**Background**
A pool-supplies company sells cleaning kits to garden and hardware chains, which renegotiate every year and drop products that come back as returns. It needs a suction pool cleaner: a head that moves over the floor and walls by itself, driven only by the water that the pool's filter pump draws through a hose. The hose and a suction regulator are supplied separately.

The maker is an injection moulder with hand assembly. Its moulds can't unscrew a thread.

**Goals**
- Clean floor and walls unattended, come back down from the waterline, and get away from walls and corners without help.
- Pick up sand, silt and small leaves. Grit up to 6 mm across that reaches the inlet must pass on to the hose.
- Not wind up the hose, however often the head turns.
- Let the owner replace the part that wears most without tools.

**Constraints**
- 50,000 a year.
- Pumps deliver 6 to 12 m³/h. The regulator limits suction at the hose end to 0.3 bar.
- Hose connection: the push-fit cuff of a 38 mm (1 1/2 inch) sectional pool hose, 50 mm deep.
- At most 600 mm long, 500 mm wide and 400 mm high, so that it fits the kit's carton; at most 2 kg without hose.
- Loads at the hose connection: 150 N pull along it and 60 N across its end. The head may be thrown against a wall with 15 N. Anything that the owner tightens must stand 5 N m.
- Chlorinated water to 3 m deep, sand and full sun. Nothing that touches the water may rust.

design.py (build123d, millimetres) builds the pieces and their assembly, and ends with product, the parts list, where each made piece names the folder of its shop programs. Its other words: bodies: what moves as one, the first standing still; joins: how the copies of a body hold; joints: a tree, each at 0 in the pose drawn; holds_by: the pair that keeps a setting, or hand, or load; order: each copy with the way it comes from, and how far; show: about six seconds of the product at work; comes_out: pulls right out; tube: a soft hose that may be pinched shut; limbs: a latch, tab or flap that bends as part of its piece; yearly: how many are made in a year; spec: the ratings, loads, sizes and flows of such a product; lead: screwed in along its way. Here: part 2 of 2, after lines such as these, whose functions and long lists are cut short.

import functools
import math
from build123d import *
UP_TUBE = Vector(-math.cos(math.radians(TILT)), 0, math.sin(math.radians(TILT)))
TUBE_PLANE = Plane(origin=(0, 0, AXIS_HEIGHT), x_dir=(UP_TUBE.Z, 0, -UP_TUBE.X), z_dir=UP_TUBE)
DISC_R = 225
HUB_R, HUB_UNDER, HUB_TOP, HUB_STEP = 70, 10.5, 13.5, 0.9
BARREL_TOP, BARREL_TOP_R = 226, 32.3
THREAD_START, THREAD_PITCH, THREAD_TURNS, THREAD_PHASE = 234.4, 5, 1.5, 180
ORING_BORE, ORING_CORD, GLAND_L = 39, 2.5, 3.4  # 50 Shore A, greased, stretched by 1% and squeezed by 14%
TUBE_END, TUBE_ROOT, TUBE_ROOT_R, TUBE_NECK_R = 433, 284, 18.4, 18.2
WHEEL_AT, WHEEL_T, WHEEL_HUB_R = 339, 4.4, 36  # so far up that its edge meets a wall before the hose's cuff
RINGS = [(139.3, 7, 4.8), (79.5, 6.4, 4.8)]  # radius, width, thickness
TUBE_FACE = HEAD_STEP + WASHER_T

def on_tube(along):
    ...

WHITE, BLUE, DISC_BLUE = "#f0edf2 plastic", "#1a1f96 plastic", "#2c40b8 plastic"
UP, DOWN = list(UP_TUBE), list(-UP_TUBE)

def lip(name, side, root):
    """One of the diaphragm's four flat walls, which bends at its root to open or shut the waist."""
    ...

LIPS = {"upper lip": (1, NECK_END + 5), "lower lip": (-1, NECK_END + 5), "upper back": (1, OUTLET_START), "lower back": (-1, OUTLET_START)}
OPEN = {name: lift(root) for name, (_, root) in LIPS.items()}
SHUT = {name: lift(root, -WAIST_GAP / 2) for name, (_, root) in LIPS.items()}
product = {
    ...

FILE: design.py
    "yearly": 50000,
    # For sun and chlorinated water: the ABS and PP are UV-stabilised and the TPU a polyether grade
    "pieces": {
        "Disc": {"folder": "disc", "material": "TPU", "finish": DISC_BLUE},
        "Foot pad": {"folder": "foot_pad", "material": "TPU", "finish": BLUE},
        "Body": {"folder": "body", "material": "ABS", "finish": WHITE},
        "Float": {"folder": "float", "material": "foam", "finish": "white plastic"},
        "Float cap": {"folder": "float_cap", "material": "ABS", "finish": WHITE},
        "Ballast": {"folder": "ballast", "material": "mild steel S235", "finish": "zinc steel"},
        "Ballast cap": {"folder": "ballast_cap", "material": "ABS", "finish": WHITE},
        "Cassette seat": {"folder": "cassette_seat", "material": "ABS", "finish": WHITE},
        "Chamber": {"folder": "chamber", "material": "ABS", "finish": BLUE},
        "Diaphragm": {"folder": "diaphragm", "material": "TPE", "finish": "#f2e63c plastic"},
        "Retaining ring": {"folder": "retaining_ring", "material": "PP", "finish": "#f4f0d8 plastic"},
        "Inner pipe": {"folder": "inner_pipe", "material": "ABS", "finish": WHITE},
        "Thrust washer": {"folder": "thrust_washer", "material": "PVDF", "finish": "white plastic"},
        "O-ring": {"bought": f"ORING {ORING_BORE}x{ORING_CORD}", "material": "rubber EPDM"},
        "Outer tube": {"folder": "outer_tube", "material": "ABS", "finish": BLUE},
        "Nut": {"folder": "nut", "material": "PP", "finish": BLUE},
        "Collar": {"folder": "collar", "material": "ABS", "finish": BLUE},
        "Deflector": {"folder": "deflector", "material": "PP", "finish": BLUE},
        "Hub cap": {"folder": "hub_cap", "material": "ABS", "finish": BLUE},
    },
    # The collar isn't keyed and can slip round on the nut, and the inner pipe rides a few mm to and fro with each pulse
    "bodies": {"head": ["Body-1"], "disc": ["Disc-1"], "tube": ["Outer tube-1", "O-ring-1"], "nut": ["Nut-1", "Collar-1", "Hub cap-1"], "deflector": ["Deflector-1"]},
    "joins": [
        ["Foot pad-1", "Body-1", "snap"],  # its soft lip is stretched over the flange
        # The welds are ultrasonic: each piece has its ridge as moulded, and stands at the depth to which that melts
        ["Float cap-1", "Body-1", "weld"], ["Float cap-2", "Body-1", "weld"],
        ["Ballast cap-1", "Body-1", "weld"], ["Ballast cap-2", "Body-1", "weld"],
        ["Cassette seat-1", "Body-1", "weld"],
        ["Diaphragm-1", "Chamber-1", "press"],  # the beads seal and grip; in the body, the mouth's flange is trapped between nose and seat
        ["Retaining ring-1", "Diaphragm-1", "snap"],
        ["Inner pipe-1", "Diaphragm-1", "snap"],
        ["Collar-1", "Nut-1", "snap"],
        ["Hub cap-1", "Collar-1", "weld"],
    ],
    "joints": [
        {"name": "disc", "type": "hinge", "on": "head", "moves": "disc", "at": [0, 0, (HUB_UNDER + HUB_TOP) / 2], "axis": [0, 0, 1]},
        # The hose turns with the outer tube, so that the head's turns don't wind it up
        {"name": "swivel", "type": "hinge", "on": "head", "moves": "tube", "at": on_tube(TUBE_FACE), "axis": UP},
        # Undone by hand, the nut frees tube and cassette, which pull out at the top.
        # Tight, it clamps the chamber's head, and the spring of the diaphragm's flange keeps it from shaking loose
        {"name": "nut", "type": "screw", "on": "head", "moves": "nut", "at": on_tube(THREAD_START), "axis": UP, "pitch": THREAD_PITCH, "range": [0, THREAD_TURNS * 360], "comes_out": True, "holds_by": ["Nut-1", "Chamber-1"]},
        {"name": "deflector", "type": "hinge", "on": "nut", "moves": "deflector", "at": on_tube(WHEEL_AT), "axis": UP},
    ],
    # Suction in the chamber lifts the lips of the waist, and the flow through it snaps them shut again.
    "limbs": [lip(name, side, root) for name, (side, root) in LIPS.items()],
    "order": [
        {"put": ["Body-1"]},
        {"put": ["Cassette seat-1"], "from": DOWN, "travel": 120},
        {"put": ["Float cap-2", "Ballast cap-2"], "from": [0, 1, 0], "travel": 20},
        {"put": ["Float-1", "Ballast-1"], "from": [0, -1, 0], "travel": 90},
        {"put": ["Float cap-1", "Ballast cap-1"], "from": [0, -1, 0], "travel": 20},
        {"group": "cassette", "steps": [
            {"put": ["Diaphragm-1"]},
            {"put": ["Retaining ring-1"], "from": UP, "travel": 20},
            {"put": ["Inner pipe-1"], "from": UP, "travel": 25},
            {"put": ["Chamber-1"], "from": UP, "travel": 390}]},
        {"put": ["@cassette"], "from": UP, "travel": 230},
        {"put": ["Thrust washer-1"], "from": UP, "travel": 175},
        {"group": "swivel", "steps": [
            {"put": ["Outer tube-1"]},
            {"put": ["O-ring-1"], "from": DOWN, "travel": 15}]},
        {"put": ["@swivel"], "from": UP, "travel": 215},
        {"put": ["Nut-1"], "path": [list(UP_TUBE * THREAD_TURNS * THREAD_PITCH), list(UP_TUBE * 210)], "lead": THREAD_PITCH, "at": on_tube(THREAD_START)},
        {"put": ["Foot pad-1"], "from": [0, 0, -1], "travel": 20},
        {"put": ["Disc-1"], "from": [0, 0, -1], "travel": 40},  # the soft sole is folded through its bore
        {"group": "wheel", "steps": [
            {"put": ["Collar-1"]},
            {"put": ["Deflector-1"], "from": UP, "travel": 15},
            {"put": ["Hub cap-1"], "from": UP, "travel": 15}]},
        {"put": ["@wheel"], "from": UP, "travel": 190},
    ],
    "show": [{"move": {**(SHUT if k % 2 else OPEN), "disc": 15 * (k + 1), "deflector": 30 * (k + 1), "swivel": -20 * (k + 1)}, "seconds": 0.5} for k in range(12)],
    # The mass is an estimate for the head alone, without hoses and fittings
    "spec": {"grams": 1700, "size": [None, 2 * DISC_R, 372],
             # The 0.3 bar is suction at the hose; the water comes in at the foot, through the sole's slots
             "flows": [{"of": "water", "bar": 0.3, "in": [0, 0, HUB_TOP], "out": on_tube(TUBE_END - 10), "open": OPEN, "bore": 20}],
             # A tug on the hose, a push across its end, a pulse that throws the wheel against a wall, and a hand's 5 N m on the nut
             "loads": [{"on": "Outer tube-1", "newtons": 150, "way": UP, "at": on_tube(TUBE_END)},
                       {"on": "Outer tube-1", "newtons": 60, "way": [0, 1, 0], "at": on_tube(TUBE_END)},
                       {"on": "Deflector-1", "newtons": 15, "way": [1, 0, 0], "at": list(TUBE_PLANE.from_local_coords((-RINGS[0][0], 0, WHEEL_AT)))},
                       {"on": "Nut-1", "newtons": 160, "way": [0, 1, 0], "at": list(TUBE_PLANE.from_local_coords((BARREL_TOP_R - 0.3, 0, THREAD_START)))}]},
}
